**Under-ride lifting AGV, 300 kg**

**Who and why**
- A rental firm hires automated vehicles to warehouses and assembly plants. The vehicle drives under a shelf, lifts it, carries it and sets it down.
- Units change site often and get hard use from strangers. Volume is 200 a year.

**Load and shelves**
- Payload is 300 kg. Its centre may lie 150 mm off along, 100 mm across and 500 mm above the deck.
- Shelf undersides stand 320 to 330 mm above the floor and bear on the deck within 900 × 550 mm.
- Deck rise is 50 mm, in 5 s at most. Shelf feet must clear the floor by 15 mm.
- Legs leave 780 mm clear. The vehicle is at most 1200 mm long.

**Driving**
- At least 1 m/s laden, and turns on the spot within a 1300 mm circle.
- Floors have ridges and hollows of 15 mm across the lane, 5 mm sills and 4 % ramps.
- Some sites have floor codes, others none.

**Power**
- 24 V, 7 h of work, recharged in about 2 h.
- Existing charging posts have two sprung pins, 60 mm apart and 100 mm above the floor, reaching 50 mm out.

**Safety and environment**
- ISO 3691-4, with people detected in both directions of travel.
- Dry indoor floors, IP20.

**Handling and service**
- At most 160 kg, for van tail lifts.
- One technician swaps a worn drive wheel in 45 minutes, without dismantling the body.
- A stopped unit can be pushed away by hand.

**Cost and making**
- Build cost is below €9,000.
- Our machinery works machines, cuts, forms, welds, paints and wires. Suppliers nearby cast, forge, mould, extrude, grind, plate and print.

**Design reasoning**

## What 300 kg asks of a low vehicle

Laden, the vehicle weighs 440 kg. A stop at 1.5 m/s² would take 440 × 1.5 = 660 N at the floor. The lift raises the load and about 30 kg of deck: 330 × 9.81 = 3.24 kN. With the load at its corner limit, one lifting point bears about 1.9 kN, or 2.4 kN if the deck rests on only three.

The lowest shelf fixes the height. The deck is at 300 mm and its screw heads at 303.3, which leaves 16.7 mm. Raised to 350, it holds the highest shelf 20 mm up.

## Choices that set the layout

| Question | Option | At the brief's limits | Result |
|---|---|---|---|
| Grip | Sprung drive wheels, fixed casters | A 0.6 m/s² stop down the 4 % ramp takes 436 N, and at a friction of 0.5 asks 0.87 kN on the drive wheels, even in a hollow; the empty vehicle weighs 1.37 kN and would keep at most 0.5 on its casters, and less on a ridge | Lost |
| | Each drive wheel shares a rocker with a rear caster | Grip grows with the load | Chosen |
| Lift | Scissor starting at 5° | 3.24 / tan 5° = 37 kN of push, in the battery's place | Lost |
| | Four screw jacks | Four gearboxes and link shafts | Lost on cost |
| | Four cams on two shafts | 3.24 kN × 25.1 mm = 81 N m | Chosen |
| Lift drive | A motor for each shaft | A second servo, reducer, driver and brake | Lost on cost |
| | One motor, shafts chained together | One 98-link chain | Chosen |
| Scanner | Slot low in the front wall | Cuts the wall that carries stop and buttons | Lost |
| | Gap under the deck | Beam at 248 mm, a known shortfall | Drawn, but must change |

Two driven wheels at mid-length let the vehicle spin about its middle. Its furthest point is a bumper corner 589 mm out, so the circle is 1177 mm.

## Rockers instead of springs

The front casters are fixed 424 mm ahead of the middle. Each rocker pivots 241 mm behind it, with its caster at 424. The drive wheels bear 183/665 = 27.5 % of the vehicle, plus the full weight of their drives: about 1.3 kN laden and 0.5 kN empty. The 660 N stop would need a friction of 0.51, or 0.65 with the load 150 mm forward. A high load shifts weight forward as it brakes, and raises that to about 0.75. I count on 0.5, so the drivers' stopping ramp is set to 0.6 m/s²: down the 4 % ramp, 440 × (0.6 + 0.39) = 436 N then ask about 0.47. From 1.2 m/s that takes 2 s and 1.2 m, so the safety controller drops the brakes after 2.5 s, or as soon as the ramp isn't kept.

The pivots lie abreast of the rear cams, so no load between the cams tips the body at rest. Braking in reverse, with the load high and 150 mm back, it tips at about 2.2 m/s². At their peak the motors would brake at 2 × 60 / 0.09 / 440 = 3.0 m/s². The drivers therefore hold them to 1.4 N m, and the spring brakes are bought with no more than that: 1.4 × 20 / 0.94 = 30 N m a wheel, which gives 1.5.

The rocker swings 3° each way, which follows a 17 mm ridge. Its pin bears up against two saddles. Two screws keep it there; with the wheel over a hole they carry about 1 kN each. With the vehicle raised and the motor unplugged, taking them out releases the whole drive downward. A jack must carry it first, or it falls on the technician.

Each wheel motor gives 1.27 × 20 × 0.94 = 24 N m, and 26 at its limit. A 4 % ramp with 2 % rolling resistance asks 12 N m a wheel; the 0.6 m/s² stop down that ramp asks 20. The reducer is good for 75 N m and 4 kN on its output bearings. At 2,550 rpm the 180 mm wheel runs at 1.2 m/s.

## Cams under the deck

The throw is 25.1 mm. The cams turn 170° and stop 5° short of dead centre, so the stroke is 2 × 25.1 × cos 5° = 50 mm. The load then turns the shafts with only 7 N m.

A 0.64 N m motor, a 200:1 reducer and a 2:1 chain give 211 N m after losses, against the 81 needed. The chain pulls 81 / 0.0527 = 1.54 kN on a reducer shaft rated for 4.5 kN.

A steel tyre on each cam bearing rolls in a closed window in a yoke. The window's lower bar keeps the deck from tipping off. Two 20 mm rods take the side forces.

## Materials and processes

At 200 a year I use mostly flat cutting, bending, welding and turning. Of our own pieces, only the wheel tread needs a mould.

| Pieces | Material | Process | What it asks of the shape |
|---|---|---|---|
| Chassis plates and ribs, 4 to 12 mm | S355 | Laser, some bent, welded | Slots and halved joints; saddle lands milled after welding |
| Rockers, 10 mm | S355 | Laser, welded, bored | Reducer seat bored parallel to the pivot |
| Camshafts, pins, tyres | 42CrMo4 | Turned; shafts and pins ground | Tyre track and seat in one chucking |
| Eccentrics | C45 | Turned, milled, broached, ground | Offset bore |
| Yokes, 12 mm | Wear steel 450 HB | Laser, milled | Track and deck seat in one set-up |
| Guide rods | Hardened shaft steel | Cut to length | Lead-in at both ends |
| Deck frame, 30 × 30 × 2 | S235 | Sawn, welded | Vent holes |
| Deck sheet, 5 mm | 6061-T6 | Laser, anodised | Flat |
| Shell, covers | 5052-H32 | Laser; wall rolled | One seam |
| Wheels | 6061-T6, TPU | Turned, moulded on | Tread keyed through 12 holes |
| Bumper rails | 6063-T6 | Bent section | Open front for the strip |
| Charging block, contacts | Acetal, copper | Milled; turned | Contacts sunk |
| Battery tray, small brackets | DC01 | Laser, bent | Simple folds |

The mass limit decides the skin. Deck sheet, wall and ledge in steel would add about 27 kg, and 140 + 27 breaks 160.

## Seeing people, finding the way

A safety scanner stands at each end, with its beam in the 27 mm gap under the deck. From 1.2 m/s the response takes 0.16 m. Braking at only 0.6 m/s² takes 1.2 m. The 1.6 m field covers both, with 0.24 m left for allowances, which are still to be added up.

Safety edges wrap both ends, for docking at 0.07 m/s. From there, 50 ms of response and the ramp take 3.5 + 4.1 = 7.6 mm, and the front edge has 9.5 mm of rubber ahead of its rail. Tripping and the squeezed rubber use part of that, so the free travel must be had from the supplier, and the edge deepened if it falls short. A camera reads floor codes through the base; elsewhere the scanners' ranges guide the vehicle.

The rear edge leads everything else. The charging contacts lie 43 mm behind its face, within the pins' reach.

## Bought parts and wiring

Bought are servos, reducers, casters, bearings, chains, scanners, safety controller, drivers and the 24 V, 50 Ah battery. Long cable runs lie in two trays along the ribs. The wheel motors' leads stand in free bows, because the rockers move. No cable goes to the deck. A key switch frees the wheel brakes from a battery output that stays live when the main contactor is open.

## Building and reaching it

1. Weld the chassis, mill the saddles, fit the front casters.
2. Raise the finished rockers from below.
3. Lower in the camshafts with their yokes, then the lift motor and chains.
4. Fit electrics, shell and covers.
5. Lower the deck frame, then the battery through it, lids and sheet.

With sheet and lids off, battery, fuses and boards are reached through the frame.

## Check against the brief

| Target | Verdict |
|---|---|
| 300 kg, offset load | Lifting (81 of 211 N m) and tipping (1.5 of 2.2 m/s²) are met by calculation, but only with the 0.6 m/s² ramp and the 1.4 N m limit, which are set in every unit before it leaves; proof load, grip and sudden braking to be tested. Strength and fatigue of deck frame, yokes and rockers in hard rental use aren't shown, and must be calculated before release |
| Shelf heights, feet 15 mm up | Met on a level floor: 16.7 mm to enter, 20 mm under the feet, with 5 to spare for sag under an offset load, which is to be worked out. A 15 mm ridge uses up most of either |
| Bearing field 900 × 550 | Met: the sheet is 998 × 648 mm; the screw heads lie 6 mm outside the field's corners, so a larger flat shelf would rest on them |
| 50 mm in 5 s | Met: 170° at 45°/s is 3.8 s, plus short ramps |
| 780 mm gap, 1200 mm length | Met: 695 and 1075 |
| 1 m/s, 1300 mm circle | Met: 1.2 m/s, 1177 mm |
| 15 mm ridges | Swing met across the lane: 17 mm. Whether the motors push the casters up a steep ridge must be worked out. A lone bump under one front caster, with the load at a front corner, can unload a drive wheel; the grip left is to be calculated and tested, and the front casters need a rocking axle if it is too little |
| 5 mm sills | Missed from rest: both front casters ask 0.9 kN, and the motors at their limit give 2 × 26 / 0.09 = 0.58. After a stop against a sill, the program backs off 0.3 m and takes a run: 0.5 m/s carries 55 J, the 5 mm rise takes 8. Rolling over them is to be tested |
| 4 % ramps | Met for torque, 12 of 24 N m a wheel; stopping grip is to be tested, and needs a dry, clean floor |
| Floor codes or none | Both provided; to be tested |
| 24 V, 7 h | 1,280 Wh allows 183 W on average. Laden driving at 1.2 m/s without a pause takes 139 W and the electronics 67, which empties it in 6.2 h. The buyer must state the duty, which may ask for a larger battery; to be tested |
| 2 h recharge | 50 Ah at 30 A is 1.7 h plus taper; to be tested |
| Charging posts | Met for pitch, height and reach, with 7 mm left to press the pins; docking accuracy to be tested |
| ISO 3691-4 | Missed: the beam passes over the 200 mm lying test piece, and a site's risk assessment can't cure that. Before release both scanners must look out well below 200 mm. Lift reducer and rear panel bar the middle of the end walls, so the scanners must move to opposite corners, above the casters, with the shell cut open there; this is not drawn yet, and room and view are to be checked. The rest is to be assessed |
| IP20 | To be tested |
| 160 kg | To be tested: 140 kg is planned, but the pieces may add up to about 150, so the first unit is weighed |
| Wheel swap in 45 min | To be tested |
| Pushed by hand | Provided while the battery has charge; force to be tested. With a flat one the brakes stay on, so a hand release or an inlet for outside 24 V must be added |
| €9,000 | Not costed; parts and hours must be priced before release. One lift motor, laser-cut plate and a single mould of our own serve it |

If the lift jams, the motor's peak would pull the chain with 6 kN for a moment, above the reducer's 4.5 kN rating. The lift driver's current limit therefore holds the motor to its rated 0.64 N m, which pulls with 211 / 0.0527 = 4.0 kN.

design.py (build123d, millimetres) builds the pieces and their assembly, and ends with product, the parts list, where each made piece names the folder of its shop programs. Its other words: bodies: what moves as one, the first standing still; joins: how the copies of a body hold; joints: a tree, each at 0 in the pose drawn; stops: copies that meet at the end of a range; loops: pins that close a linkage; couples: gears, screws, belts and cables; rolls: how it runs on the floor; cables: drawn only; order: each copy with the way it comes from, and how far; show: about six seconds of the product at work; along: threaded on before the wire is fixed; carries: the load of its use; yearly: how many are made in a year; spec: the ratings, loads, sizes and flows of such a product; drives: what moves each axis; tools: tool points with their payload. Part 1 of 4:

FILE: design.py
"""Flat-top under-ride lifting AGV for 300 kg: two drive wheels on rockers, four casters and a deck on four cams.

The front (buttons) is at -x, the right side at +y.
"""

import functools
import math
import re

from build123d import *


LENGTH, WIDTH, HEIGHT = 1075, 695, 300
STROKE, PAYLOAD_KG = 50, 300  # the load's centre lies within 150 along and 100 across of the deck's middle, and at most 500 above it
X, Y, Z = Vector(1, 0, 0), Vector(0, 1, 0), Vector(0, 0, 1)
ON_BASE = (Align.CENTER, Align.CENTER, Align.MIN)
UNDER = (Align.CENTER, Align.CENTER, Align.MAX)
CLEAR = {3: 3.4, 4: 4.5, 5: 5.5, 6: 6.6, 8: 9, 10: 11}  # clearance holes, ISO 273 medium
PITCH = {3: 0.5, 4: 0.7, 5: 0.8, 6: 1, 8: 1.25, 10: 1.5, 12: 1.75}
CLINCH = {3: (4.2, 6.3, 1.5), 4: (5.4, 7.9, 2)}  # self-clinching nuts: hole, body, height
SPIGOT_PLAY, DOWEL_GRIP, STANDOFF_STUD = 0.03, 0.02, 6

# Shell: half sizes, from the middle
SHELL_X, SHELL_Y, SHELL_R = 505, 330, 85
SHELL_BOTTOM, SHELL_TOP, WALL_T = 35, 235, 2
LEDGE_T, LEDGE_EDGE_R = 5, 4
LEDGE_Z = SHELL_TOP - LEDGE_T
SEAM_GAP = 0.4  # welded and dressed, on the right side
OPENING_X, OPENING_Y, OPENING_R = 430, 282, 60
NOTCH_W, NOTCH_Z, NOTCH_DEPTH = 52, 197, 58
HEAD_HOLE, HEAD_SLIDE, HEAD_SEAT = 76, 15, 58  # a keyhole in the ledge: a scanner's head rises through the wide end and slides out into the narrow one
BRIDGE_X, BRIDGE_W, BRIDGE_R = 388, 120, 8  # the ledge runs on round each scanner, and carries its bracket
STOP_Z, STOP_RISE, PANEL_HOLE = 169, 30, 22.3
BUTTON_Z, BUTTON_PITCH = 118, 120
SLOT_L, SLOT_W, SLOT_Z, SLOT_PITCH = 64, 3, 83.5, 10.5
ROCKER_X, ROCKER_Z, ROCKER_CUT = -353, 120, (30, 11)
SIDE_SCREW_X, SIDE_SCREW_Z, SIDE_SCREW_HOLE = 309, 90, 5.5
ROOF_SCREW_PITCH, ROOF_SCREW_Y = 90, 291
CORNER_SCREW_X, CORNER_SCREW_Y = 410, 285
COVER_T, COVER_GAP = 1.5, 1
COVER_X, COVER_FROM, COVER_CORNER_Y, COVER_SIDE_SCREW = OPENING_X - COVER_GAP, 145, 250, (60, 262)
LID_Y, LID_SCREW_Y, LID_R = 160, 153, 6
FRONT_LID_SCREWS, BATTERY_LID_SCREWS, REAR_LID_SCREWS = (-60, 90), (-75, 75), (-50, 50)  # from each lid's middle, clear of the deck's tubes
REAR_WINDOW, REAR_WINDOW_Z, SLOT_GAP = (260, 108), 126, 2.5  # no finger fits between the covers and what rises through them
ANTENNA_AT, ANTENNA_H, ANTENNA_HOLE, ANTENNA_STUD = (462, 130), 10, 12.5, 14  # flat, under the scanners' beams

# Bumpers
BUMPER_D, BUMPER_H, BUMPER_Z, BUMPER_END = WIDTH / 2 - SHELL_Y, 22, 49, 323
TRACK_D, TRACK_H, TRACK_WALL, TRACK_LIP, TRACK_MOUTH = 8, 16, 2, 1.5, 9
BUMPER_SCREW_YS, BUMPER_SCREW_X = (-215, -75, 75, 215), 345
BUMPER_LEAD_Y, BUMPER_LEAD_HOLE = -48, 6.5
REAR_BUMPER_D, REAR_BUMPER_FLAT = 35, 190  # deeper, so that it leads all else when the robot backs onto its charger

# Deck
DECK_X, DECK_Y, DECK_R, DECK_PROUD = 500, 325, 80, 3
DECK_T, DECK_GAP = 5, 1  # the sheet is let into the rim
FRAME_TOP = HEIGHT - DECK_T
RIM_T, RIM_H, RIM_EDGE_R = 8, 35, 2
DECK_SCREW = 38  # each way from the centre of the corner
TUBE, TUBE_WALL, TUBE_R, VENT = 30, 2, 3, 4
FRAME_Z = FRAME_TOP - TUBE
CROSS_TUBE_PITCH, CORNER_PLATE_T = 260, 6  # battery and lids lift out between the tubes
DRIVER_HOLE, SETTING_HOLE = 14, 8

# Chassis
PLATE_T, BEND_R = 4, 4
FLOOR_Z, RIB_TOP = SHELL_BOTTOM + PLATE_T, 100
RIB_H = RIB_TOP - FLOOR_Z
BASE_X, BASE_Y, TONGUE_X, TONGUE_Y = 352, 327, 498, 152
WELD_NUT_H = 3.5
RAIL_X, RAIL_Y = 415, SHELL_Y - WALL_T - WELD_NUT_H  # the side rail's outer face
RIB_Y, RIB_TO = 145, 496
CROSS_RIB_X, CROSS_RIB_LOW, BAY_RIB_X, HALVING_PLAY = 346, 82, 136, 0.2
WELL_X, WELL_Y, MOTOR_GAP_X, MOTOR_GAP_Y, MOTOR_GAP_TOP = 95, 211, 42, 44, 142  # open below, so that a rocker drops out with its drive
ROOF_X, ROOF_Y, ROOF_T = 142, 304, 6
ROOF_Z, EYE_BOLTS = LEDGE_Z - ROOF_T, (230, 266)  # M8 threads for hoisting
PANEL_X, PANEL_TOP = 484, 184  # the rear panel's outer face
CAMERA_WINDOW = (40, 60)
CASTER_X, CASTER_Y, CASTER_H, CASTER_BOLTS, CASTER_TRAIL, CASTER_WHEEL = 424, 240, 100, 72, 25, 75
CASTER_PLATE_T, CASTER_PLATE_R, CASTER_PLATE_Y = 8, 80, 140
CASTER_PLATE_TOP = RIB_TOP + CASTER_PLATE_T
POST_X, POST_W, POST_FLANGE = 372, 55, 50
PAD_L, PAD_W, PAD_T, PAD_BOLTS, PAD_SCREW, DOWEL = 96, 38, 12, 60, 10, 6
PAD_TOP = FLOOR_Z + PAD_T

# Drive wheels
WHEEL_D, WHEEL_W, WHEEL_Y, TREAD_EDGE_R = 180, 50, 287, 4
AXLE_Z = WHEEL_D / 2
HUB_D, HUB_BORE, HUB_WEB_AT, HUB_WEB, HUB_PILOT, HUB_BOLTS = 140, 126, 32, 10, 40, 63
HUB_PROUD, TREAD_T, TREAD_SIDE, TREAD_KEY, TREAD_KEYS = 1.5, 7.5, 3, 6, 12
RIM_D = WHEEL_D - 2 * TREAD_T

# Rockers. Each links a drive wheel to a rear caster. Their pins lie abreast of the rear cams, so that no load between the cams
# can tip the body, nor a person on the deck's rear edge; the drive wheels bear 30 % of the laden robot
PIVOT_X, PIVOT_Z, ROCK = (BAY_RIB_X + CROSS_RIB_X) / 2, 72, 3  # degrees each way: a ridge or a hollow of 17
BEAM_Y, BEAM_T, BEAM_EYE_R, BEAM_LOW, BEAM_WAIST, BEAM_FOOT = 250, 10, 62, 42, 112, 100
BEAM_GAP, BEAM_GAP_TOP = 24, 138
BUFFER_D, BUFFER_H, BUFFER_STUD, BUFFER_X = 25, 15, 6, 7
LINTEL_Z, LINTEL_R, BUFFER_SEAT_W, BUFFER_SEAT_T, BUFFER_SEAT_DRILL = 160, 8, 30, 12, 9.5
BUFFER_SEAT_Z = LINTEL_Z - BUFFER_SEAT_T
PIVOT_D, BUSH_D, BUSH_L, BUSH_FLANGE, BUSH_FLANGE_T = 20, 23, 15, 30, 1.5  # ISO 3547: the housing is H7, the pin f7
PIN_PLAY, BUSH_OVERSIZE = 0.03, 0.03
BOSS_D, BOSS_L, BOSS_PLAY, PRESS_GRIP = 36, 56, 0.4, 0.04
SHIM_D, SHIM_T, END_PLAY = 28, 1, 0.4  # DIN 988; boss and pin are turned, so no weld has a part in this play
PIN_GROOVE_D, PIN_CLIP_T, PIN_GROOVE_W, PIN_COLLAR = 19, 1.2, 1.3, 1.6  # DIN 471, 20
PIN_CLIP_AT = BOSS_L / 2 + BUSH_FLANGE_T + SHIM_T + END_PLAY / 2
PIN_L, PIN_FLATS, PIN_HOLE, PIN_BREAK = 102, 14, 10.1, 0.5
SADDLE_L, SADDLE_W, SADDLE_T, SADDLE_TAB, SADDLE_STOCK, SADDLE_SCREW_IN, SADDLE_STRIP, SADDLE_BORE_DEPTH = 52, 20, 12, 32, 1, 12, 2.5, 2.5
SADDLE_Z = PIVOT_Z + PIN_FLATS / 2
PIVOT_FROM, PIVOT_TO = WELL_Y, RAIL_Y - PLATE_T
PIVOT_Y, PIVOT_SCREWS = (PIVOT_FROM + PIVOT_TO) / 2, PIVOT_TO - PIVOT_FROM - 2 * SADDLE_SCREW_IN

# Shoulder screws of the pivot pins, ISO 7379
FITTED_D = 10  # shoulder diameter, h8
FITTED_L = 16  # shoulder length, +0.25 / 0
FITTED_M = 8  # thread, major diameter
FITTED_PITCH = 1.25  # thread pitch
FITTED_B = 13  # thread length below the shoulder, neck included
FITTED_NECK = 6.25  # neck diameter between thread and shoulder
FITTED_NECKW = 2.8  # neck length, without thread
FITTED_RELIEF = 2  # grinding relief under the head, where the shoulder doesn't guide
FITTED_HEAD = 16  # head diameter
FITTED_K = 7  # head height
FITTED_HEX = 5  # hexagon socket, across flats
FITTED_SOCKET = 4.2  # socket depth

# Servo motors (frame 60: pilot 50, bolt circle 70, shaft 14) and planetary reducers
SERVO_W, SERVO_PILOT, SERVO_BOLTS, SERVO_SHAFT, SERVO_FLANGE = 60, 50, 70, 14, 7
WHEEL_SERVO_L, LIFT_SERVO_L, WHEEL_RATIO, LIFT_RATIO = 140, 115, 20, 200
REDUCER_D, REDUCER_SEAT, REDUCER_FLANGE_D, REDUCER_FLANGE_T, REDUCER_BOLTS = 80, 65, 120, 10, 106
WHEEL_SERVO_Y = BEAM_Y + BEAM_T / 2 - REDUCER_SEAT
HUB_SEAT_Y = WHEEL_Y - WHEEL_W / 2 + HUB_WEB_AT
GEARHEAD_W, GEARHEAD_D, GEARHEAD_L, GEARHEAD_FLANGE_T, GEARHEAD_Y = 90, 88, 130, 9, 79
GEARHEAD_PILOT, GEARHEAD_PILOT_L, GEARHEAD_BOLTS, GEARHEAD_SHAFT, GEARHEAD_SHAFT_L = 80, 10, 100, 22, 48  # frame 90

# Lift
CHAIN_PITCH, CHAIN_ROLLER, TOOTH_W = 12.7, 8.51, 7.2  # 08B-1
TIE_RUN, TIE_TEETH, TIE_LINKS, TIE_Y = 38, 19, 98, 112  # the camshafts lie whole pitches apart, so that their cams are in phase
TIE_HUB, TIE_GRUB_L = (45, 28), 6  # the supplier turns the stock hub of 60 down, so that it clears the battery
CAM_X, CAM_Y, CAM_Z, THROW = TIE_RUN * CHAIN_PITCH / 2, 185, 140, 25.1
CAM_REST = 5  # degrees short of dead centre at both ends of the stroke, so that the chains stay taut on one side
SHAFT_D, SHAFT_END_D, SHAFT_HALF, SHAFT_PLAY = 25, 22, 204, 0.02
RING_BORE, RING_D, RING_W = 85, 110, 13  # ball bearing 61817
TYRE_D, TYRE_FROM, TYRE_TO, TYRE_LIP = 122, -10, 11.5, 2
TYRE_GROOVE_D, TYRE_GROOVE_W, SNAP_RING_W, SNAP_RING_T, SNAP_RING_GAP = 112.6, 2.7, 3.8, 2.5, 12  # flat snap ring for a bore of 110
CAM_SEAT_D, CAM_COLLAR_D, CAM_COLLAR, CAM_W = RING_BORE + 0.01, 91, 3, 25  # the seat is ground, k5
TYRE_SEAT_D = RING_D - 0.02  # M7: both seats are light, as the bearing's thin rings follow them
CAM_FROM = CAM_Y - RING_W / 2 - CAM_COLLAR
CAM_GROOVE_D, CAM_CLIP_T, CAM_GROOVE_W = 81.5, 3, 3.15  # DIN 471, 85
SHAFT_GROOVE_D, SHAFT_CLIP_T, SHAFT_GROOVE_W = 21, 1.2, 1.3  # DIN 471, 22
CAM_KEY, SPROCKET_KEY = (6, 6, 20, 3.5), (8, 7, 28, 4)  # DIN 6885: width, height, length, depth in the shaft
BLOCK_L, BLOCK_H, BLOCK_BOLTS, BLOCK_BOLT, BLOCK_FOOT, BLOCK_GRUB = 140, 36.5, 105, 10, 15, 15  # pillow block UCP205
BEARING_PAD = (164, 40, 12)
BEARING_PAD_Z = CAM_Z - BLOCK_H - BEARING_PAD[2]
CHAIN_LINKS, CHAIN_Y, CHAIN_CENTRES, BIG_TEETH, SMALL_TEETH = 46, 100, 166.2, 26, 13
BIG_HUB, SMALL_HUB, SPROCKET_GRUB = (70, 30), (37, 28), 12
# The slack run climbs over the wheel motor on two tensioners. Their slots give back 5 mm of chain, or take up 16:
# enough for pillow blocks that are each 1 mm off, and for 1 % of wear after that
TENSIONER_X, TENSIONER_Z, TENSIONER_R = 160, 153.6, 40  # of the pins' line: where it levels out, its height and its bend
TENSIONER_FROM, TENSIONER_LOW, TENSIONER_T = 50, 104, 6
TENSIONER_SCREW_XS, TENSIONER_SCREW_Z, TENSIONER_FALL, TENSIONER_RISE = (66, 120), 124, 3.5, 10
MOUNT_T, MOUNT_R, MOUNT_W, MOUNT_BOLT_Y, MOUNT_TOE_Y, MOUNT_SLOT = 8, 10, 100, 118, 134, 19
YOKE_T, YOKE_RIM, YOKE_HEAD, YOKE_SCREWS, KEEPER_GAP, YOKE_SIDE_GAP = 12, 9, 140, 90, 0.7, 4
YOKE_Z = CAM_Z - THROW * math.cos(math.radians(CAM_REST))  # the cams' centres, lowered
EDGE_THREAD, EDGE_DRILL, YOKE_PIN_DEPTH = 14, 18, 10
ROD_X, ROD_Y, ROD_D, ROD_Z, ROD_LEAD = -94, 220, 20, 140, (1.5, 4)
SOCKET_W, SOCKET_H = 40, TUBE - 2 * TUBE_R
ROD_L = FRAME_TOP - TUBE_R - ROD_Z
GUIDE_D, GUIDE_L, GUIDE_FLANGE, GUIDE_BOLTS, GUIDE_SETTING = 32, 30, (78, 40, 8), 60, 1.5
SWITCH_D, SWITCH_L, SWITCH_THREAD, SWITCH_GAP, SWITCH_ZS = 12, 78, 72, 2, (ROD_Z + 6, ROD_Z + STROKE - 4)
THIN_T, THIN_R = 2, 2  # small steel brackets

# Safety scanners, 80 x 80 x 86: one behind the front notch, and its like behind the rear wall
SCANNER_W, SCANNER_H, SCANNER_X = 80, 37, -459  # the case is wider than the notch
SCANNER_HEAD = (50, 70, 37, 12)
SCAN_Z, SCANNER_PLANE = 248, 56  # the beam: amid the gap under the deck, and over the scanner's base
SCANNER_Z = SCAN_Z - SCANNER_PLANE
STATUS_Z, STATUS_SLOT = 204, (32, 10)  # the rear wall has no notch, so that it ties the shell's sides; a slot shows that scanner's status window
SCANNER_SCREWS, SCANNER_THREAD = 44, 8
CRADLE_W, CRADLE_SHELF, CRADLE_BACK, CRADLE_BACK_X, CRADLE_SCREWS, CRADLE_DOWELS, CRADLE_DOWEL = 60, 5, 20, -401, 44, 20, 4

# Electrics
BATTERY, BATTERY_AT = (170, 210, 240), (CROSS_TUBE_PITCH / 2, -7)  # 8.6 litres, for eight cells of 135 x 29 x 185; it stands up into the deck frame
BATTERY_KEY, BATTERY_SOCKET_Z = (55, 20, 5, 30), 160  # its key: place, width, depth, height
TRAY_LIP, TRAY_FLARE, TRAY_FLARE_ANGLE, TRAY_PLAY, TRAY_TAB, TRAY_TAB_Y, TRAY_END_TO = 14, 13, 30, 0.8, 64, 56, 30
STRAP_W, STRAP_POSTS, STRAP_POST_L, STRAP_END, STRAP_PAD_T = 30, 182, 246, 8, 8  # the foam pad is squeezed by a quarter
E_PLATE_X, E_PLATE_T, E_PLATE_SCREWS, E_PLATE_LIFT = -116, 5, (128, 124), 8
E_PLATE_TOP = FLOOR_Z + E_PLATE_LIFT + E_PLATE_T
DRIVER, DRIVER_Y, DRIVER_PITCH = (104, 30, 70), 42, 40
BLOCK, BLOCK_AT = (144, 30, 32), (-200, 14)
BOARD, BOARD_AT, BOARD_HOLES, BOARD_LIFT = (112, 84, 1.6), (E_PLATE_X, -62), (102, 74), 6
RELAY, RELAY_AT, PLUG_PITCH = (164, 72, 42), (-303, 14), 24
CHOPPER, CHOPPER_AT = (56, 40, 50), (-463, 94)
FUSE, FUSE_AT, CHARGE_FUSE_AT, MINUS_BAR_AT = (70, 30, 44), (280, 50), (324, 50), (324, -56)
CONTACTOR_D, CONTACTOR_H, CONTACTOR_ATS = 42, 44, ((283, -52), (424, -30))
LOGIC_FUSE, LOGIC_FUSE_AT = (44, 34, 30), (370, -24)
COMPUTER, COMPUTER_AT = (104, 76, 32), (392, 76)
CONVERTER, CONVERTER_AT = (56, 46, 30), (376, -100)
DIODE, DIODE_AT = (50, 44, 44), (427, -102)
FOOT, FOOT_T = 12, 3  # the lugs of bought modules
CAMERA, CAMERA_Z, CAMERA_SCREWS, CAMERA_FOOT = (50, 50, 45), 100, 30, 22
SPEAKER_W, SPEAKER_Z, SPEAKER_X, SPEAKER_CUT, SPEAKER_SCREWS, SPEAKER_BRACKET_W, SPEAKER_FOOT = 40, 80, -494, 36, 32, 52, 44
CABLE_TRAY, CABLE_TRAY_Z, CABLE_TRAY_SCREWS, CABLE_TRAY_SCREW_UP = (660, 28, 20), 203, 240, 14
TRAY_FINGER, TRAY_FINGER_H, TIE_PITCH = 20, 12, 105
CHARGE_BLOCK_W, CHARGE_BLOCK_H, CHARGE_BLOCK_T, CHARGE_Z, CHARGE_PITCH, CHARGE_SCREWS, CHARGE_WINDOW = 136, 50, 16, 100, 60, (116, 30), 24
CONTACT_D, CONTACT_T, CONTACT_STUD, CONTACT_STUD_L, CONTACT_THREAD = 36, 6, 8, 32, 26
CHARGE_BLOCK_R, CHARGE_BORE, CONTACT_POCKET, CONTACT_HOLE, CONTACT_BREAK, CONTACT_TIP = 8, (8, 6), (37, 9), 8.2, 1.5, 0.8
REAR_STOP_Y, RELEASE_Y, CHARGE_SOCKET_Y, REAR_ROW_Z = 85, -45, -95, 155


# ---------------------------------------------------------------- helpers


def grid(dx, dy, at=(0, 0)):
    """The four corners of a rectangle."""
    return [(at[0] + i * dx / 2, at[1] + j * dy / 2) for i in (-1, 1) for j in (-1, 1)]


def pair(pitch, y=0):
    return [(-pitch / 2, y), (pitch / 2, y)]


def circle_of(d, count, start=0):
    return [(d / 2 * math.cos(a), d / 2 * math.sin(a)) for a in (math.radians(start + k * 360 / count) for k in range(count))]


def fold(points, thick, radius):
    """The section of a sheet with bends; the points lie on its middle plane."""
    points = [Vector(*p) for p in points]
    ways = [(b - a).normalized() for a, b in zip(points, points[1:])]
    normals = [Z.cross(w) for w in ways]
    shifts = [normals[0], *((a + b) / (1 + a.dot(b)) for a, b in zip(normals, normals[1:])), normals[-1]]
    left, right = ([p + s * side * thick / 2 for p, s in zip(points, shifts)] for side in (1, -1))
    with BuildSketch(mode=Mode.PRIVATE) as section:
        with BuildLine():
            Polyline(*right, *left[::-1], close=True)
        make_face()
        for k in range(1, len(points) - 1):
            inner, outer = (left[k], right[k]) if ways[k - 1].cross(ways[k]).Z > 0 else (right[k], left[k])
            fillet(section.vertices().sort_by_distance(inner)[0], radius)
            fillet(section.vertices().sort_by_distance(outer)[0], radius + thick)
    return section.sketch


def outline(points, radii=()):
    """A polygon; radii: (corner, radius) for the corners that are rounded."""
    with BuildSketch(mode=Mode.PRIVATE) as shape:
        with BuildLine():
            Polyline(*points, close=True)
        make_face()
        for corner, radius in radii:
            fillet(shape.vertices().sort_by_distance(Vector(*corner))[0], radius)
    face = shape.sketch.face()
    return face if face.normal_at().Z > 0 else -face


def both_sides(points, radii=()):
    """A polygon that is symmetric about the y axis, from its right half."""
    flip = lambda p: (-p[0], p[1])
    return outline([*points, *map(flip, points[::-1])], [*radii, *((flip(p), r) for p, r in radii)])


def turned(points):
    """The half section (radius, z) of a round piece, for revolve about z."""
    return Plane.XZ * outline(points)


def rod(d, length, at=(0, 0, 0), way=Z):
    """A round bar from a point, as a tool for holes."""
    return Solid.make_cylinder(d / 2, length, Plane(origin=at, z_dir=way))


def rods(d, length, spots, z=0, way=Z):
    return [rod(d, length, (*p, z), way) for p in spots]


def pilot(d, length, z=0):
    """A spigot for a bore of d, with its lead-in."""
    r = (d - SPIGOT_PLAY) / 2
    return Pos(0, 0, z) * Solid.revolve(turned([(0, 0), (r, 0), (r, length - 0.5), (r - 0.5, length), (0, length)]), 360, Axis.Z)


def lugs(size, at, across=False):
    """Where the two screws of a module go."""
    return [(at[0] + (0 if across else d), at[1] + (d if across else 0)) for d, _ in pair(size[0] + FOOT)]


def seat(at, up=Z, x=None):
    """The place of a piece whose z axis points along up."""
    up = Vector(up)
    return Plane(origin=at, z_dir=up, x_dir=x or (Y if abs(up.X) > 0.5 else X)).location


# ---------------------------------------------------------------- chassis, a MIG weldment

CAMERA_FOOT_SCREWS = [(-CAMERA[0] / 2 - CAMERA_FOOT + 8, y) for y in (-CAMERA_SCREWS / 2, CAMERA_SCREWS / 2)]
SPEAKER_FOOT_SCREWS = [(SPEAKER_X + SPEAKER_FOOT - 8, y) for y in (-SPEAKER_SCREWS / 2, SPEAKER_SCREWS / 2)]
FLOOR_MODULES = [(RELAY, RELAY_AT), (CHOPPER, CHOPPER_AT), (FUSE, FUSE_AT), (FUSE, CHARGE_FUSE_AT), (FUSE, MINUS_BAR_AT), (LOGIC_FUSE, LOGIC_FUSE_AT), (COMPUTER, COMPUTER_AT), (CONVERTER, CONVERTER_AT), (DIODE, DIODE_AT)]
FLOOR_SCREWS = [*(p for size, at in FLOOR_MODULES for p in lugs(size, at, True)), *lugs([CONTACTOR_D], CONTACTOR_ATS[0], True), *lugs([CONTACTOR_D], CONTACTOR_ATS[1])]
STRAP_FEET = [(BATTERY_AT[0] + x, y) for x, y in pair(STRAP_POSTS, BATTERY_AT[1])]
E_PLATE_FEET = grid(*E_PLATE_SCREWS, (E_PLATE_X, 0))
BASE_THREADS = CAMERA_FOOT_SCREWS + SPEAKER_FOOT_SCREWS + FLOOR_SCREWS + STRAP_FEET + E_PLATE_FEET  # M4
MOUNT_PAD = Vector(-CAM_X - CHAIN_CENTRES, -MOUNT_BOLT_Y)


def make_base_plate():
    with BuildPart() as plate:
        with BuildSketch() as shape:
            Rectangle(2 * BASE_X, 2 * WELL_Y)
            Rectangle(2 * TONGUE_X, 2 * TONGUE_Y)
            with Locations((-BASE_X, 0)):
                Rectangle(BASE_X - WELL_X, 2 * BASE_Y, align=(Align.MIN, Align.CENTER))
            with Locations(*[(0, side * WELL_Y) for side in (-1, 1)]):
                Rectangle(2 * MOTOR_GAP_X, 2 * (WELL_Y - MOTOR_GAP_Y), mode=Mode.SUBTRACT)
            fillet(shape.vertices(), 4)
            RectangleRounded(*CAMERA_WINDOW, 8, mode=Mode.SUBTRACT)
            with Locations(*BASE_THREADS):
                Circle(2, mode=Mode.SUBTRACT)
            with Locations(MOUNT_PAD):
                with Locations(*pair(PAD_BOLTS)):
                    Circle(CLEAR[PAD_SCREW] / 2, mode=Mode.SUBTRACT)  # room for the screws' tips under the pad
        extrude(amount=PLATE_T)
    return plate.part


SADDLE_SLOT, SADDLE_SLOT_Z = (SADDLE_TAB + HALVING_PLAY, SADDLE_T + HALVING_PLAY), SADDLE_Z - SADDLE_STOCK + SADDLE_T / 2 - FLOOR_Z


def make_side_rail():
    with BuildPart() as rail:
        with BuildSketch():
            with Locations((0, RIB_H / 2)):
                Rectangle(2 * RAIL_X, RIB_H)
            with Locations(*pair(2 * SIDE_SCREW_X, SIDE_SCREW_Z - FLOOR_Z)):
                Circle(3, mode=Mode.SUBTRACT)  # pilot hole of a DIN 929 M4 weld nut
            with Locations((PIVOT_X, SADDLE_SLOT_Z)):
                Rectangle(*SADDLE_SLOT, mode=Mode.SUBTRACT)
        extrude(amount=PLATE_T)
    return rail.part


ARCH_H = ROOF_Z - FLOOR_Z
TENSIONER_SCREWS = [end * x for end in (1, -1) for x in TENSIONER_SCREW_XS]
TRAY_THREADS = pair(CABLE_TRAY_SCREWS, CABLE_TRAY_Z + CABLE_TRAY_SCREW_UP - FLOOR_Z)


def make_long_rib():
    """Runs the whole length: it arches over a wheel motor and carries two bearing pads in its steps. Both sides have the holes of tensioners and lift switches."""
    edge = [(RIB_TO, 0), (RIB_TO, RIB_H), (ROOF_X, RIB_H), (ROOF_X, ARCH_H)]
    with BuildPart() as rib:
        with BuildSketch():
            add(both_sides(edge, [(edge[2], 12)]))
            RectangleRounded(2 * MOTOR_GAP_X, 2 * (MOTOR_GAP_TOP - FLOOR_Z), 10, mode=Mode.SUBTRACT)
            with Locations(*pair(2 * CAM_X, BEARING_PAD_Z - FLOOR_Z)):
                Rectangle(BEARING_PAD[0] + 2 * HALVING_PLAY, RIB_H, align=(Align.CENTER, Align.MIN), mode=Mode.SUBTRACT)
            with Locations(*pair(2 * CROSS_RIB_X, RIB_H)):
                Rectangle(PLATE_T + HALVING_PLAY, RIB_H + HALVING_PLAY, mode=Mode.SUBTRACT)
            with Locations(*[(x, TENSIONER_SCREW_Z - FLOOR_Z) for x in TENSIONER_SCREWS]):
                Circle(CLEAR[6] / 2, mode=Mode.SUBTRACT)
            with Locations(*[(ROD_X, z - FLOOR_Z) for z in SWITCH_ZS]):
                Circle(SWITCH_D / 2 + 0.25, mode=Mode.SUBTRACT)
            with Locations(*TRAY_THREADS):
                Circle(2, mode=Mode.SUBTRACT)
        extrude(amount=PLATE_T)
    return rib.part


BAY_FROM, BAY_TO = RIB_Y + PLATE_T / 2, RAIL_Y - PLATE_T


def cross_section(shoulder=()):
    """A rib from rail to rail, halved into the long ribs; the chain and the cables pass over its dip."""
    low, dip = CROSS_RIB_LOW - FLOOR_Z, CHAIN_Y + 20
    with BuildSketch(mode=Mode.PRIVATE) as rib:
        add(both_sides([(BAY_TO, 0), (BAY_TO, RIB_H), *shoulder, (dip + RIB_H - low, RIB_H), (dip, low)], [((dip, low), 20)]))
        with Locations(*pair(2 * RIB_Y)):
            Rectangle(PLATE_T + HALVING_PLAY, RIB_H + HALVING_PLAY, mode=Mode.SUBTRACT)
    return rib.sketch


def make_cross_rib():
    with BuildPart() as rib:
        extrude(cross_section(), PLATE_T)
    return rib.part


POST_Y = (CORNER_SCREW_Y + COVER_CORNER_Y) / 2
REAR_RIB_THREADS = [(CORNER_SCREW_X - CROSS_RIB_X + PLATE_T / 2, side * y) for side in (-1, 1) for y in (COVER_CORNER_Y, CORNER_SCREW_Y)]


def make_rear_rib():
    """Bridges both rockers with a deep lintel, under which their tails meet a buffer; its two ears carry the rear corners of ledge and covers."""
    t, top, outer = PLATE_T, LEDGE_Z - FLOOR_Z, POST_Y + POST_W / 2
    root, lintel = top - 2 * t - BEND_R, LINTEL_Z - FLOOR_Z
    shoulder = [(BAY_TO, lintel), (outer, root), (WELL_Y - 20, root), (BAY_FROM + t, RIB_H)]
    ear = fold([(t / 2, root), (t / 2, top - t / 2), (POST_X + POST_FLANGE - CROSS_RIB_X + t / 2, top - t / 2)], t, BEND_R)
    with BuildPart() as rib:
        with BuildSketch(Plane.YZ):
            add(cross_section(shoulder))
            with Locations(*pair(2 * BEAM_Y)):
                RectangleRounded(BUFFER_SEAT_W + 2 * LINTEL_R, 2 * lintel, LINTEL_R, mode=Mode.SUBTRACT)
        extrude(amount=t)
        for y in (-POST_Y, POST_Y):
            extrude(Plane.XZ.offset(y) * ear, POST_W / 2, both=True)
        add(rods(4, t, REAR_RIB_THREADS, top - t), mode=Mode.SUBTRACT)
    return rib.part


def make_buffer_seat():
    """Welded under a lintel of the rear rib; its thread is blind, so that the bead stays out of it."""
    with BuildPart() as block:
        with BuildSketch():
            RectangleRounded(BUFFER_SEAT_W, BUFFER_SEAT_W, 3)
        extrude(amount=BUFFER_SEAT_T)
        add(rod(6, BUFFER_SEAT_DRILL), mode=Mode.SUBTRACT)
    return block.part


def make_bay_rib():
    """An end wall of a wheel box; the rocker passes through the rear one."""
    with BuildPart() as rib:
        with BuildSketch():
            add(outline([(BAY_FROM, 0), (BAY_TO, 0), (BAY_TO, RIB_H), (ROOF_Y - 10, ARCH_H), (BAY_FROM, ARCH_H)]))
            with Locations((BEAM_Y, 0)):
                RectangleRounded(BEAM_GAP, 2 * (BEAM_GAP_TOP - FLOOR_Z), LINTEL_R, mode=Mode.SUBTRACT)
            with Locations((BAY_FROM + 45, ARCH_H - 65)):
                RectangleRounded(50, 80, 20, mode=Mode.SUBTRACT)
        extrude(amount=PLATE_T)
    return rib.part


def make_pivot_rib():
    """Carries a rocker's inner saddle."""
    with BuildPart() as rib:
        with BuildSketch():
            Rectangle(CROSS_RIB_X - BAY_RIB_X - PLATE_T, RIB_H, align=(Align.CENTER, Align.MIN))
            with Locations((0, SADDLE_SLOT_Z)):
                Rectangle(*SADDLE_SLOT, mode=Mode.SUBTRACT)
        extrude(amount=PLATE_T)
    return rib.part


FRONT_LID_TO, REAR_LID_FROM = TUBE / 2 + 1, CROSS_TUBE_PITCH - TUBE / 2 - 1
FRONT_LID_L, BATTERY_LID_L, REAR_LID_L = (COVER_X + FRONT_LID_TO - COVER_GAP) / 2, REAR_LID_FROM - FRONT_LID_TO - 2 * COVER_GAP, COVER_X - REAR_LID_FROM
LIDS = [  # middle, turn and screws
    (FRONT_LID_L / 2 - COVER_X, 1, FRONT_LID_SCREWS),
    (FRONT_LID_TO - FRONT_LID_L / 2, -1, FRONT_LID_SCREWS),
    (BATTERY_AT[0], 1, BATTERY_LID_SCREWS),
    (COVER_X - REAR_LID_L / 2, 1, REAR_LID_SCREWS),
]
LID_SCREWS = [(middle + turn * x, LID_SCREW_Y) for middle, turn, screws in LIDS for x in screws]
LID_NUTS, LID_THREADS = [p for p in LID_SCREWS if abs(p[0]) > ROOF_X], [p for p in LID_SCREWS if abs(p[0]) < ROOF_X]
GUIDE_SCREWS = [(ROD_X + x, y) for x, y in pair(GUIDE_BOLTS, ROD_Y)]
ROOF_THREADS = [
    *((4, k * ROOF_SCREW_PITCH, ROOF_SCREW_Y) for k in (-1, 0, 1)),
    *((4, *p) for p in [*pair(2 * COVER_SIDE_SCREW[0], COVER_SIDE_SCREW[1]), *LID_THREADS]),
    *((6, *p) for p in [*GUIDE_SCREWS, (BUFFER_X, BEAM_Y)]),
    *((8, *p) for p in pair(*EYE_BOLTS)),
]


def make_arch_roof():
    """Closes a wheel box, and carries the ledge, a guide bush and the rocker's front buffer; turned over, it serves the other hand."""
    inner = RIB_Y - PLATE_T / 2
    with BuildPart() as roof:
        with BuildSketch():
            with Locations((0, inner)):
                RectangleRounded(2 * ROOF_X, ROOF_Y - inner, 3, align=(Align.CENTER, Align.MIN))
            with Locations((38, inner + 52)):
                RectangleRounded(160, 70, 20, mode=Mode.SUBTRACT)
            with Locations((ROD_X, ROD_Y)):
                Circle(GUIDE_D / 2 + GUIDE_SETTING + 0.5, mode=Mode.SUBTRACT)
        extrude(amount=ROOF_T)
        add([rod(m, ROOF_T, (x, y, 0)) for m, x, y in ROOF_THREADS], mode=Mode.SUBTRACT)
    return roof.part


PANEL_THREADS = grid(*CHARGE_SCREWS, (0, CHARGE_Z - FLOOR_Z))


def make_rear_panel():
    """Stands behind the shell's rear window, and takes the push of the charger."""
    with BuildPart() as panel:
        with BuildSketch() as shape:
            Rectangle(2 * RIB_Y - PLATE_T, PANEL_TOP - FLOOR_Z, align=(Align.CENTER, Align.MIN))
            fillet(shape.vertices().group_by(Axis.Y)[-1], 10)
            with Locations((BUMPER_LEAD_Y, 0)):
                SlotOverall(2 * (BUMPER_Z - FLOOR_Z) + 16, 16, rotation=90, mode=Mode.SUBTRACT)
            with Locations(*[(y, REAR_ROW_Z - FLOOR_Z) for y in (REAR_STOP_Y, RELEASE_Y, CHARGE_SOCKET_Y)]):
                Circle(PANEL_HOLE / 2, mode=Mode.SUBTRACT)
            with Locations(*pair(CHARGE_PITCH, CHARGE_Z - FLOOR_Z)):
                Circle(CHARGE_WINDOW / 2, mode=Mode.SUBTRACT)
            with Locations(*PANEL_THREADS):
                Circle(2, mode=Mode.SUBTRACT)
        extrude(amount=PLATE_T)
    return panel.part


def make_caster_plate():
    """Its origin is the swivel's axis; turned over, it serves the other hand."""
    x0, x1, y0, y1 = CROSS_RIB_X - PLATE_T / 2 - CASTER_X, RIB_TO - CASTER_X, CASTER_PLATE_Y - CASTER_Y, RAIL_Y - CASTER_Y
    with BuildPart() as plate:
        with BuildSketch():
            add(outline([(x0, y0), (x1, y0), (x1, y1), (x0, y1)], [((x1, y1), CASTER_PLATE_R), ((x0, y0), 3), ((x1, y0), 3), ((x0, y1), 3)]))
            with Locations(*grid(CASTER_BOLTS, CASTER_BOLTS)):
                Circle(4, mode=Mode.SUBTRACT)
        extrude(amount=CASTER_PLATE_T)
    return plate.part


POST_H = LEDGE_Z - CASTER_PLATE_TOP
POST_THREADS = [(CORNER_SCREW_X - POST_X, side * (CORNER_SCREW_Y - COVER_CORNER_Y) / 2) for side in (-1, 1)]


def make_corner_post():
    """Carries a front corner of the ledge and of the top cover."""
    t = PLATE_T
    with BuildPart() as post:
        extrude(Plane.XZ * fold([(t / 2, 0), (t / 2, POST_H - t / 2), (POST_FLANGE, POST_H - t / 2)], t, BEND_R), POST_W / 2, both=True)
        add(rods(4, t, POST_THREADS, POST_H - t), mode=Mode.SUBTRACT)
    return post.part


def make_mounting_pad():
    with BuildPart() as pad:
        with BuildSketch():
            RectangleRounded(PAD_L, PAD_W, 4)
            with Locations(*pair(PAD_BOLTS)):
                Circle(PAD_SCREW / 2, mode=Mode.SUBTRACT)
        extrude(amount=PAD_T)
    return pad.part


PAD_DOWEL_X = -(BLOCK_L + DOWEL) / 2


def make_bearing_pad():
    """The pillow block is pushed against its dowel. Its cast foot leaves the camshaft 1 mm off at most, which tensioners and yokes take up."""
    with BuildPart() as pad:
        with BuildSketch():
            RectangleRounded(*BEARING_PAD[:2], 4)
            with Locations(*pair(BLOCK_BOLTS)):
                Circle(BLOCK_BOLT / 2, mode=Mode.SUBTRACT)
            with Locations((PAD_DOWEL_X, 0)):
                Circle((DOWEL - DOWEL_GRIP) / 2, mode=Mode.SUBTRACT)
        extrude(amount=BEARING_PAD[2])
    return pad.part


def make_pivot_saddle(milled=True):
    """A shelf whose tab is welded into a slot of its wall, toward +y. A flat of the pivot pin bears up against its land; the origin lies on that land, at the screw."""
    edge, root = SADDLE_SCREW_IN - SADDLE_W, SADDLE_SCREW_IN
    half = [(SADDLE_L / 2, edge), (SADDLE_L / 2, root), (SADDLE_TAB / 2, root), (SADDLE_TAB / 2, root + PLATE_T)]
    with BuildPart() as saddle:
        with BuildSketch(Plane.XY.offset(-SADDLE_STOCK)):
            add(both_sides(half, [(half[0], 6)]))
        extrude(amount=SADDLE_T)
        if milled:
            with Locations((0, root - SADDLE_STRIP)):
                Box(SADDLE_L, SADDLE_W, SADDLE_STOCK, align=(Align.CENTER, Align.MAX, Align.MAX), mode=Mode.SUBTRACT)
            add([rod(PIN_HOLE, SADDLE_BORE_DEPTH), rod(FITTED_M, SADDLE_T)], mode=Mode.SUBTRACT)  # the shoulder stops short of the floor, so that the head clamps the pin
    return saddle.part


# ---------------------------------------------------------------- rocker and drive unit

REDUCER_SCREWS = circle_of(REDUCER_BOLTS, 6)
BORE_BREAK = 0.5


def at_stop(x, z, angle):
    """The point of a rocker that comes to (x, z) when it has rocked by angle, wheel up."""
    return tuple(Vector(PIVOT_X, PIVOT_Z) + Vector(x - PIVOT_X, z - PIVOT_Z).rotate(Axis.Z, angle))[:2]


def make_rocker_beam(stock=0):
    """Carries the reducer in its eye and a caster under its tail; x and y are the product's x and z."""
    heel, sole = CASTER_X - BEAM_FOOT / 2, CASTER_H + CASTER_PLATE_T
    tail = [at_stop(CROSS_RIB_X + x, BUFFER_SEAT_Z - BUFFER_H, -ROCK) for x in (25, -25)]
    horn = [at_stop(BUFFER_X + x, ROOF_Z - BUFFER_H, ROCK) for x in (18, -18)]
    belly, waist, neck = (PIVOT_X + 20, BEAM_LOW), (PIVOT_X, BEAM_WAIST), (BEAM_EYE_R, AXLE_Z + 40)
    edge = [(0, BEAM_LOW), belly, (heel, CASTER_H), (heel, sole), (CASTER_X + 35, sole), (CASTER_X + 35, sole + 8), *tail, waist, neck, *horn, (-35, AXLE_Z + 40)]
    with BuildPart() as beam:
        with BuildSketch():
            add(outline(edge, [(belly, 60), (waist, 60), (neck, 30), *((p, 4) for p in horn)]))
            with Locations((0, AXLE_Z)):
                Circle(BEAM_EYE_R)
                Circle(REDUCER_D / 2 - stock, mode=Mode.SUBTRACT)  # H7, for the reducer's spigot
                with Locations(*REDUCER_SCREWS):
                    Circle(3, mode=Mode.SUBTRACT)
            with Locations((PIVOT_X, PIVOT_Z)):
                Circle((BOSS_D + BOSS_PLAY) / 2, mode=Mode.SUBTRACT)
        extrude(amount=BEAM_T)
        if not stock:
            chamfer(beam.edges().filter_by(GeomType.CIRCLE).filter_by(lambda e: abs(e.radius - REDUCER_D / 2) < 0.01), BORE_BREAK)
    return beam.part


def make_rocker_foot():
    with BuildPart() as foot:
        with BuildSketch():
            RectangleRounded(BEAM_FOOT, BEAM_FOOT, 8)
            with Locations(*grid(CASTER_BOLTS, CASTER_BOLTS)):
                Circle(4, mode=Mode.SUBTRACT)
        extrude(amount=CASTER_PLATE_T)
    return foot.part


def make_rocker_boss():
    """Its wide chamfers clear the bends of the bushes' flanges."""
    with BuildPart() as boss:
        Cylinder(BOSS_D / 2, BOSS_L)
        Hole(BUSH_D / 2)
        chamfer(boss.edges().filter_by(GeomType.CIRCLE).group_by(SortBy.RADIUS)[0], BUSH_FLANGE_T)
    return boss.part


def make_pivot_bush():
    """As sold, with its own oversize. In the boss its bore closes to 20.03, which leaves 0.06 round the pin."""
    bore, r = PIVOT_D / 2 + BUSH_OVERSIZE, (BUSH_D + BUSH_OVERSIZE) / 2
    section = [(bore, -BUSH_L), (r - 0.2, -BUSH_L), (r, 0.6 - BUSH_L), (r, 0), (BUSH_FLANGE / 2, 0), (BUSH_FLANGE / 2, BUSH_FLANGE_T), (bore, BUSH_FLANGE_T)]
    with BuildPart() as bush:
        revolve(Plane.XZ * outline(section, [(section[-1], 1.3)]), Axis.Z)
    return bush.part


PIN_GROOVE_TO = PIN_CLIP_AT + PIN_CLIP_T
PIN_FLAT_FROM = PIN_GROOVE_TO + PIN_COLLAR


def make_pivot_pin():
    """Carries its rocker between two circlips, and is screwed up against both saddles. With these two screws out and the motor unplugged, the rocker comes out below."""
    r, groove, c, end = (PIVOT_D - PIN_PLAY) / 2, PIN_GROOVE_TO - PIN_GROOVE_W, PIN_BREAK, PIN_L / 2
    half = [(r, groove), (PIN_GROOVE_D / 2, groove), (PIN_GROOVE_D / 2, PIN_GROOVE_TO), (r, PIN_GROOVE_TO), (r, end - c), (r - c, end), (0, end)]
    with BuildPart() as pin:
        revolve(turned([*half, *((a, -b) for a, b in half[::-1])]), Axis.Z)
        with Locations(*[(0, y, z) for y, z in grid(PIN_FLATS + PIVOT_D, 2 * PIN_FLAT_FROM + PIVOT_D)]):
            Box(PIVOT_D, PIVOT_D, PIVOT_D, mode=Mode.SUBTRACT)
        add([rod(PIN_HOLE, PIVOT_D, (0, -PIVOT_D / 2, z), Y) for z, _ in pair(PIVOT_SCREWS)], mode=Mode.SUBTRACT)
    return pin.part


def make_pivot_shim():
    with BuildPart() as shim:
        Cylinder(SHIM_D / 2, SHIM_T, align=ON_BASE)
        Hole(PIVOT_D / 2)
    return shim.part


WHEEL_SCREWS, TREAD_HOLES = circle_of(HUB_BOLTS, 6), circle_of((HUB_D + RIM_D) / 2, TREAD_KEYS)
HUB_BREAK, HUB_ROOT_R = 0.5, 2


def make_wheel_hub():
    """A cup that reaches over the reducer and is centred on its output's pilot. Its collars stand proud of the tread, and centre it in the mould."""
    r, rim, bore, eye, web, c, low, high = HUB_D / 2, RIM_D / 2, HUB_BORE / 2, HUB_PILOT / 2, HUB_WEB_AT + HUB_WEB, HUB_BREAK, -HUB_PROUD, WHEEL_W + HUB_PROUD
    outside = [(r, low), (r, TREAD_SIDE), (rim, TREAD_SIDE), (rim, WHEEL_W - TREAD_SIDE), (r, WHEEL_W - TREAD_SIDE), (r, high)]
    section = [(eye, HUB_WEB_AT + c), (eye + c, HUB_WEB_AT), (bore, HUB_WEB_AT), (bore, low + c), (bore + c, low), *outside, (bore + c, high), (bore, high - c), (bore, web), (eye, web)]
    with BuildPart() as hub:
        revolve(Plane.XZ * outline(section, [(section[2], HUB_ROOT_R), (section[-2], HUB_ROOT_R)]), Axis.Z)
        add(rods(CLEAR[8], HUB_WEB, WHEEL_SCREWS, HUB_WEB_AT) + rods(TREAD_KEY, WHEEL_W, TREAD_HOLES), mode=Mode.SUBTRACT)
    return hub.part


def make_wheel_tread():
    """Polyurethane of 95 Shore A. It reaches round both sides of the hub's rim and through its holes, so that no bond has to hold it."""
    with BuildPart() as tread:
        Cylinder(WHEEL_D / 2, WHEEL_W, align=ON_BASE)
        fillet(tread.edges().filter_by(GeomType.CIRCLE), TREAD_EDGE_R)
        add([rod(HUB_D, WHEEL_W), rod(RIM_D, WHEEL_W - 2 * TREAD_SIDE, Z * TREAD_SIDE)], mode=Mode.SUBTRACT)
        add(rods(TREAD_KEY, WHEEL_W, TREAD_HOLES))
    return tread.part


def make_buffer():
    with BuildPart() as buffer:
        Cylinder(BUFFER_D / 2, BUFFER_H, align=ON_BASE)
        fillet(buffer.edges().sort_by(Axis.Z)[-1], 2)
        add(rod(6, BUFFER_STUD, way=-Z))
    return buffer.part


SERVO_SCREWS = circle_of(SERVO_BOLTS, 4, 45)
PLUG_H = 10


def servo_sockets(length):
    """Place, direction and size of a servo motor's three sockets."""
    return {name: (Vector(x, SERVO_W / 2, z - length), Y, d) for name, x, z, d in (("power", 0, 40, 16), ("encoder", -11, 14, 13), ("brake", 11, 14, 10))}


def plugs(sockets):
    """Round keyed sockets with their plugs in."""
    made = []
    for at, way, d in sockets.values():
        with BuildPart(mode=Mode.PRIVATE) as plug:
            Cylinder(d / 2, PLUG_H * 0.6, align=ON_BASE)
            Cylinder(d / 2 - 1.5, PLUG_H, align=ON_BASE)
            with Locations((d / 2, 0, 0)):
                Box(2, 2, PLUG_H * 0.6, align=ON_BASE)
        made.append(seat(at, way) * plug.part.solid())
    return made

def make_servo_case(length):
    """Stator, spring brake and encoder in one case; the flange's face is at z = 0."""
    with BuildPart() as case:
        with BuildSketch():
            RectangleRounded(SERVO_W, SERVO_W, 5)
        extrude(amount=-length)
        with BuildSketch(Plane.XY.offset(-SERVO_FLANGE)):
            with Locations(*grid(SERVO_W, SERVO_W)):
                RectangleRounded(22, 22, 5)
        extrude(amount=-length, mode=Mode.SUBTRACT)
        for z in (30 - length, 60 - length):  # the seams of encoder cap and brake
            with BuildSketch(Plane.XY.offset(z)):
                Rectangle(SERVO_W, SERVO_W)
                Rectangle(SERVO_W - 1, SERVO_W - 1, mode=Mode.SUBTRACT)
            extrude(amount=1, mode=Mode.SUBTRACT)
        add([pilot(SERVO_PILOT, 3), *plugs(servo_sockets(length))])
        add(rods(CLEAR[5], SERVO_FLANGE, SERVO_SCREWS, 0, -Z), mode=Mode.SUBTRACT)
        add([rod(SERVO_SHAFT + 0.1, length - 10, (0, 0, 3), -Z), rod(33, length - 69.8, (0, 0, -9.9), -Z)], mode=Mode.SUBTRACT)
    return case.part


def make_servo_rotor(length):
    with BuildPart() as rotor:
        add([rod(SERVO_SHAFT, length + 16.9, (0, 0, 30), -Z), rod(32, length - 70, (0, 0, -10), -Z)])
        with Locations((SERVO_SHAFT / 2, 0, 17)):
            Box(4, 5, 20)  # its key
    return rotor.part


def make_reducer_input():
    """The keyed hub that takes the motor's shaft, and the first sun gear's shaft."""
    with BuildPart() as hub:
        revolve(turned([(SERVO_SHAFT / 2, 4), (14, 4), (14, 20), (17, 20), (17, 26), (14, 26), (14, 36), (5, 36), (5, 49.5), (0, 49.5), (0, 31), (SERVO_SHAFT / 2, 31)]), Axis.Z)
        with Locations((SERVO_SHAFT / 2, 0, 17)):
            Box(4.6, 5, 28, mode=Mode.SUBTRACT)
    return hub.part


def reducer_room():
    """The room of the motor's pilot and of the input hub, alike in both reducers."""
    return turned([(0, 0), (SERVO_PILOT / 2, 0), (SERVO_PILOT / 2, 3.5), (14.05, 3.5), (14.05, 19.9), (17.05, 19.9), (17.05, 26.1), (14.05, 26.1), (14.05, 36.1), (5.05, 36.1), (5.05, 50), (0, 50)])


def motor_adaptor():
    with BuildSketch(mode=Mode.PRIVATE) as adaptor:
        Rectangle(SERVO_W, SERVO_W)
        Circle(REDUCER_D / 2 - 0.5, mode=Mode.INTERSECT)
    return adaptor.sketch


OUTPUT_FACE = HUB_SEAT_Y - WHEEL_SERVO_Y


def make_wheel_reducer_case():
    top = REDUCER_SEAT + REDUCER_FLANGE_T
    with BuildPart() as case:
        extrude(motor_adaptor(), 32)
        add([rod(REDUCER_D - SPIGOT_PLAY, REDUCER_SEAT - 32, (0, 0, 32)), rod(REDUCER_FLANGE_D, REDUCER_FLANGE_T, (0, 0, REDUCER_SEAT)), rod(94, 22, (0, 0, top))])
        revolve(reducer_room(), Axis.Z, mode=Mode.SUBTRACT)
        revolve(turned([(0, 49.9), (25.05, 49.9), (25.05, 77.9), (40.05, 77.9), (40.05, 79.9), (42.05, 79.9), (42.05, 86.1), (40.05, 86.1), (40.05, 100), (0, 100)]), Axis.Z, mode=Mode.SUBTRACT)
        add(rods(5, 12, SERVO_SCREWS) + rods(CLEAR[6], REDUCER_FLANGE_T, REDUCER_SCREWS, REDUCER_SEAT), mode=Mode.SUBTRACT)
    return case.part


def make_wheel_reducer_output():
    with BuildPart() as output:
        revolve(turned([(0, 50), (25, 50), (25, 78), (40, 78), (40, 80), (42, 80), (42, 86), (40, 86), (40, OUTPUT_FACE), (0, OUTPUT_FACE)]), Axis.Z)
        add(pilot(HUB_PILOT, 8, OUTPUT_FACE))
        add(rods(8, 14, WHEEL_SCREWS, OUTPUT_FACE, -Z), mode=Mode.SUBTRACT)
    return output.part


def make_caster_top():
    with BuildPart() as top:
        with BuildSketch():
            RectangleRounded(CASTER_BOLTS + 18, CASTER_BOLTS + 18, 8)
            with Locations(*grid(CASTER_BOLTS, CASTER_BOLTS)):
                Circle(CLEAR[8] / 2, mode=Mode.SUBTRACT)
        extrude(amount=-5)
        revolve(turned([(0, -5), (22, -5), (22, -10), (27, -10), (27, -15), (0, -15)]), Axis.Z)  # the inner race
    return top.part


CASTER_AXLE = Vector(CASTER_TRAIL, 0, CASTER_WHEEL / 2 - CASTER_H)


def make_caster_fork():
    with BuildPart() as fork:
        add(rod(64, 15, (0, 0, -6), -Z))
        with BuildSketch(Plane.XZ):
            add(outline([(-26, -20), (30, -20), (CASTER_AXLE.X + 14, CASTER_AXLE.Z), (CASTER_AXLE.X - 12, CASTER_AXLE.Z - 7)]))
            with Locations((CASTER_AXLE.X, CASTER_AXLE.Z)):
                Circle(15)
                Circle(6.05, mode=Mode.SUBTRACT)
        extrude(amount=5.8, both=True)
        revolve(turned([(0, -5), (22.05, -5), (22.05, -9.9), (27.05, -9.9), (27.05, -15.05), (0, -15.05)]), Axis.Z, mode=Mode.SUBTRACT)
    return fork.part


def make_caster_wheels():
    r = CASTER_WHEEL / 2
    side = [(6, 6), (r - 2, 6), (r, 8), (r, 26), (r - 2, 28), (r - 10, 28), (r - 12, 24), (12, 24), (10, 28)]
    with BuildPart() as wheels:
        revolve(turned([*side, (0, 28), (0, -28), *((a, -b) for a, b in side[::-1])]), Axis.Z)
    return wheels.part


# ---------------------------------------------------------------- lift

CAM_KEY_Y = CAM_FROM + CAM_W / 2
SPROCKET_KEY_Y, TIE_KEY_Y = CHAIN_Y + (TOOTH_W - BIG_HUB[1]) / 2, TIE_Y + (TOOTH_W - TIE_HUB[1]) / 2
SHAFT_KEYS = [(CAM_KEY, SHAFT_END_D, -CAM_KEY_Y), (CAM_KEY, SHAFT_END_D, CAM_KEY_Y), (SPROCKET_KEY, SHAFT_D, -SPROCKET_KEY_Y), (SPROCKET_KEY, SHAFT_D, TIE_KEY_Y)]
SHAFT_BREAK = 0.5


def make_camshaft():
    """Along z; all keyways face +x, so that the cams rise together. The rear shaft has no drive sprocket."""
    r, end, c, groove = SHAFT_D / 2, (SHAFT_END_D - SHAFT_PLAY) / 2, SHAFT_BREAK, CAM_FROM + CAM_W
    half = [(r, CAM_FROM - c), (r - c, CAM_FROM), (end, CAM_FROM), (end, groove), (SHAFT_GROOVE_D / 2, groove), (SHAFT_GROOVE_D / 2, groove + SHAFT_GROOVE_W), (end, groove + SHAFT_GROOVE_W), (end, SHAFT_HALF - c), (end - c, SHAFT_HALF), (0, SHAFT_HALF)]
    with BuildPart() as shaft:
        revolve(turned([*half, *((a, -b) for a, b in half[::-1])]), Axis.Z)
        for (wide, _, long, deep), d, z in SHAFT_KEYS:
            with BuildSketch(Plane.YZ.offset(d / 2 - deep)):
                with Locations((0, z)):
                    SlotOverall(long, wide, rotation=90)
            extrude(amount=deep, mode=Mode.SUBTRACT)
    return shaft.part


CAM_KEYWAY_TO = SHAFT_END_D / 2 + 2.8
CAM_HOLE, CAM_HOLES = 20, [(14, -19), (14, 19)]


def make_eccentric():
    """About the bearing's axis; the shaft's bore lies one throw toward -x."""
    r, groove, c = CAM_SEAT_D / 2, CAM_COLLAR + RING_W, SHAFT_BREAK
    with BuildPart() as cam:
        revolve(turned([(0, 0), (CAM_COLLAR_D / 2, 0), (CAM_COLLAR_D / 2, CAM_COLLAR), (r, CAM_COLLAR), (r, groove), (CAM_GROOVE_D / 2, groove), (CAM_GROOVE_D / 2, groove + CAM_GROOVE_W), (r, groove + CAM_GROOVE_W), (r, CAM_W - c), (r - c, CAM_W), (0, CAM_W)]), Axis.Z)
        with Locations(Location((-THROW, 0, 0), (180, 0, 0))):
            CounterSinkHole(SHAFT_END_D / 2, SHAFT_END_D / 2 + c, counter_sink_angle=90)
        with Locations((-THROW, 0, 0)):
            Box(CAM_KEYWAY_TO, CAM_KEY[0], CAM_W, align=(Align.MIN, Align.CENTER, Align.MIN), mode=Mode.SUBTRACT)
        add(rods(CAM_HOLE, CAM_W, CAM_HOLES), mode=Mode.SUBTRACT)  # lightening holes
    return cam.part


def make_key(wide, high, long, _):
    with BuildPart() as key:
        with BuildSketch():
            SlotOverall(long, wide)
        extrude(amount=high)
    return key.part


def make_circlip(bore, thick, width, lug, gap, eye):
    """DIN 471: it thins toward its lugs, which point along +x."""
    r = bore / 2
    with BuildPart() as clip:
        with BuildSketch():
            with Locations((-0.25 * width, 0)):
                Circle(r + 0.75 * width)
            Rectangle(r + lug, gap + 4 * eye, align=(Align.MIN, Align.CENTER))
            Circle(r + lug, mode=Mode.INTERSECT)
            Circle(r, mode=Mode.SUBTRACT)
            Rectangle(r + lug, gap, align=(Align.MIN, Align.CENTER), mode=Mode.SUBTRACT)
            with Locations(*[(r + lug / 3, side * (gap / 2 + eye)) for side in (-1, 1)]):
                Circle(eye / 2, mode=Mode.SUBTRACT)
        extrude(amount=thick)
    return clip.part


def make_cam_inner_ring():
    r, w = RING_BORE / 2, RING_W / 2
    with BuildPart() as ring:
        revolve(turned([(r, -w), (r + 4, -w), (r + 4, -3), (r + 6, -3), (r + 6, 3), (r + 4, 3), (r + 4, w), (r, w)]), Axis.Z)
    return ring.part


def make_cam_outer_ring():
    r, w = RING_BORE / 2 + 0.05, RING_W / 2
    with BuildPart() as ring:
        revolve(turned([(r + 4, 0.5 - w), (r + 9, 0.5 - w), (r + 9, -w), (RING_D / 2, -w), (RING_D / 2, w), (r + 9, w), (r + 9, w - 0.5), (r + 4, w - 0.5), (r + 4, 3.05), (r + 6, 3.05), (r + 6, -3.05), (r + 4, -3.05)]), Axis.Z)
    return ring.part
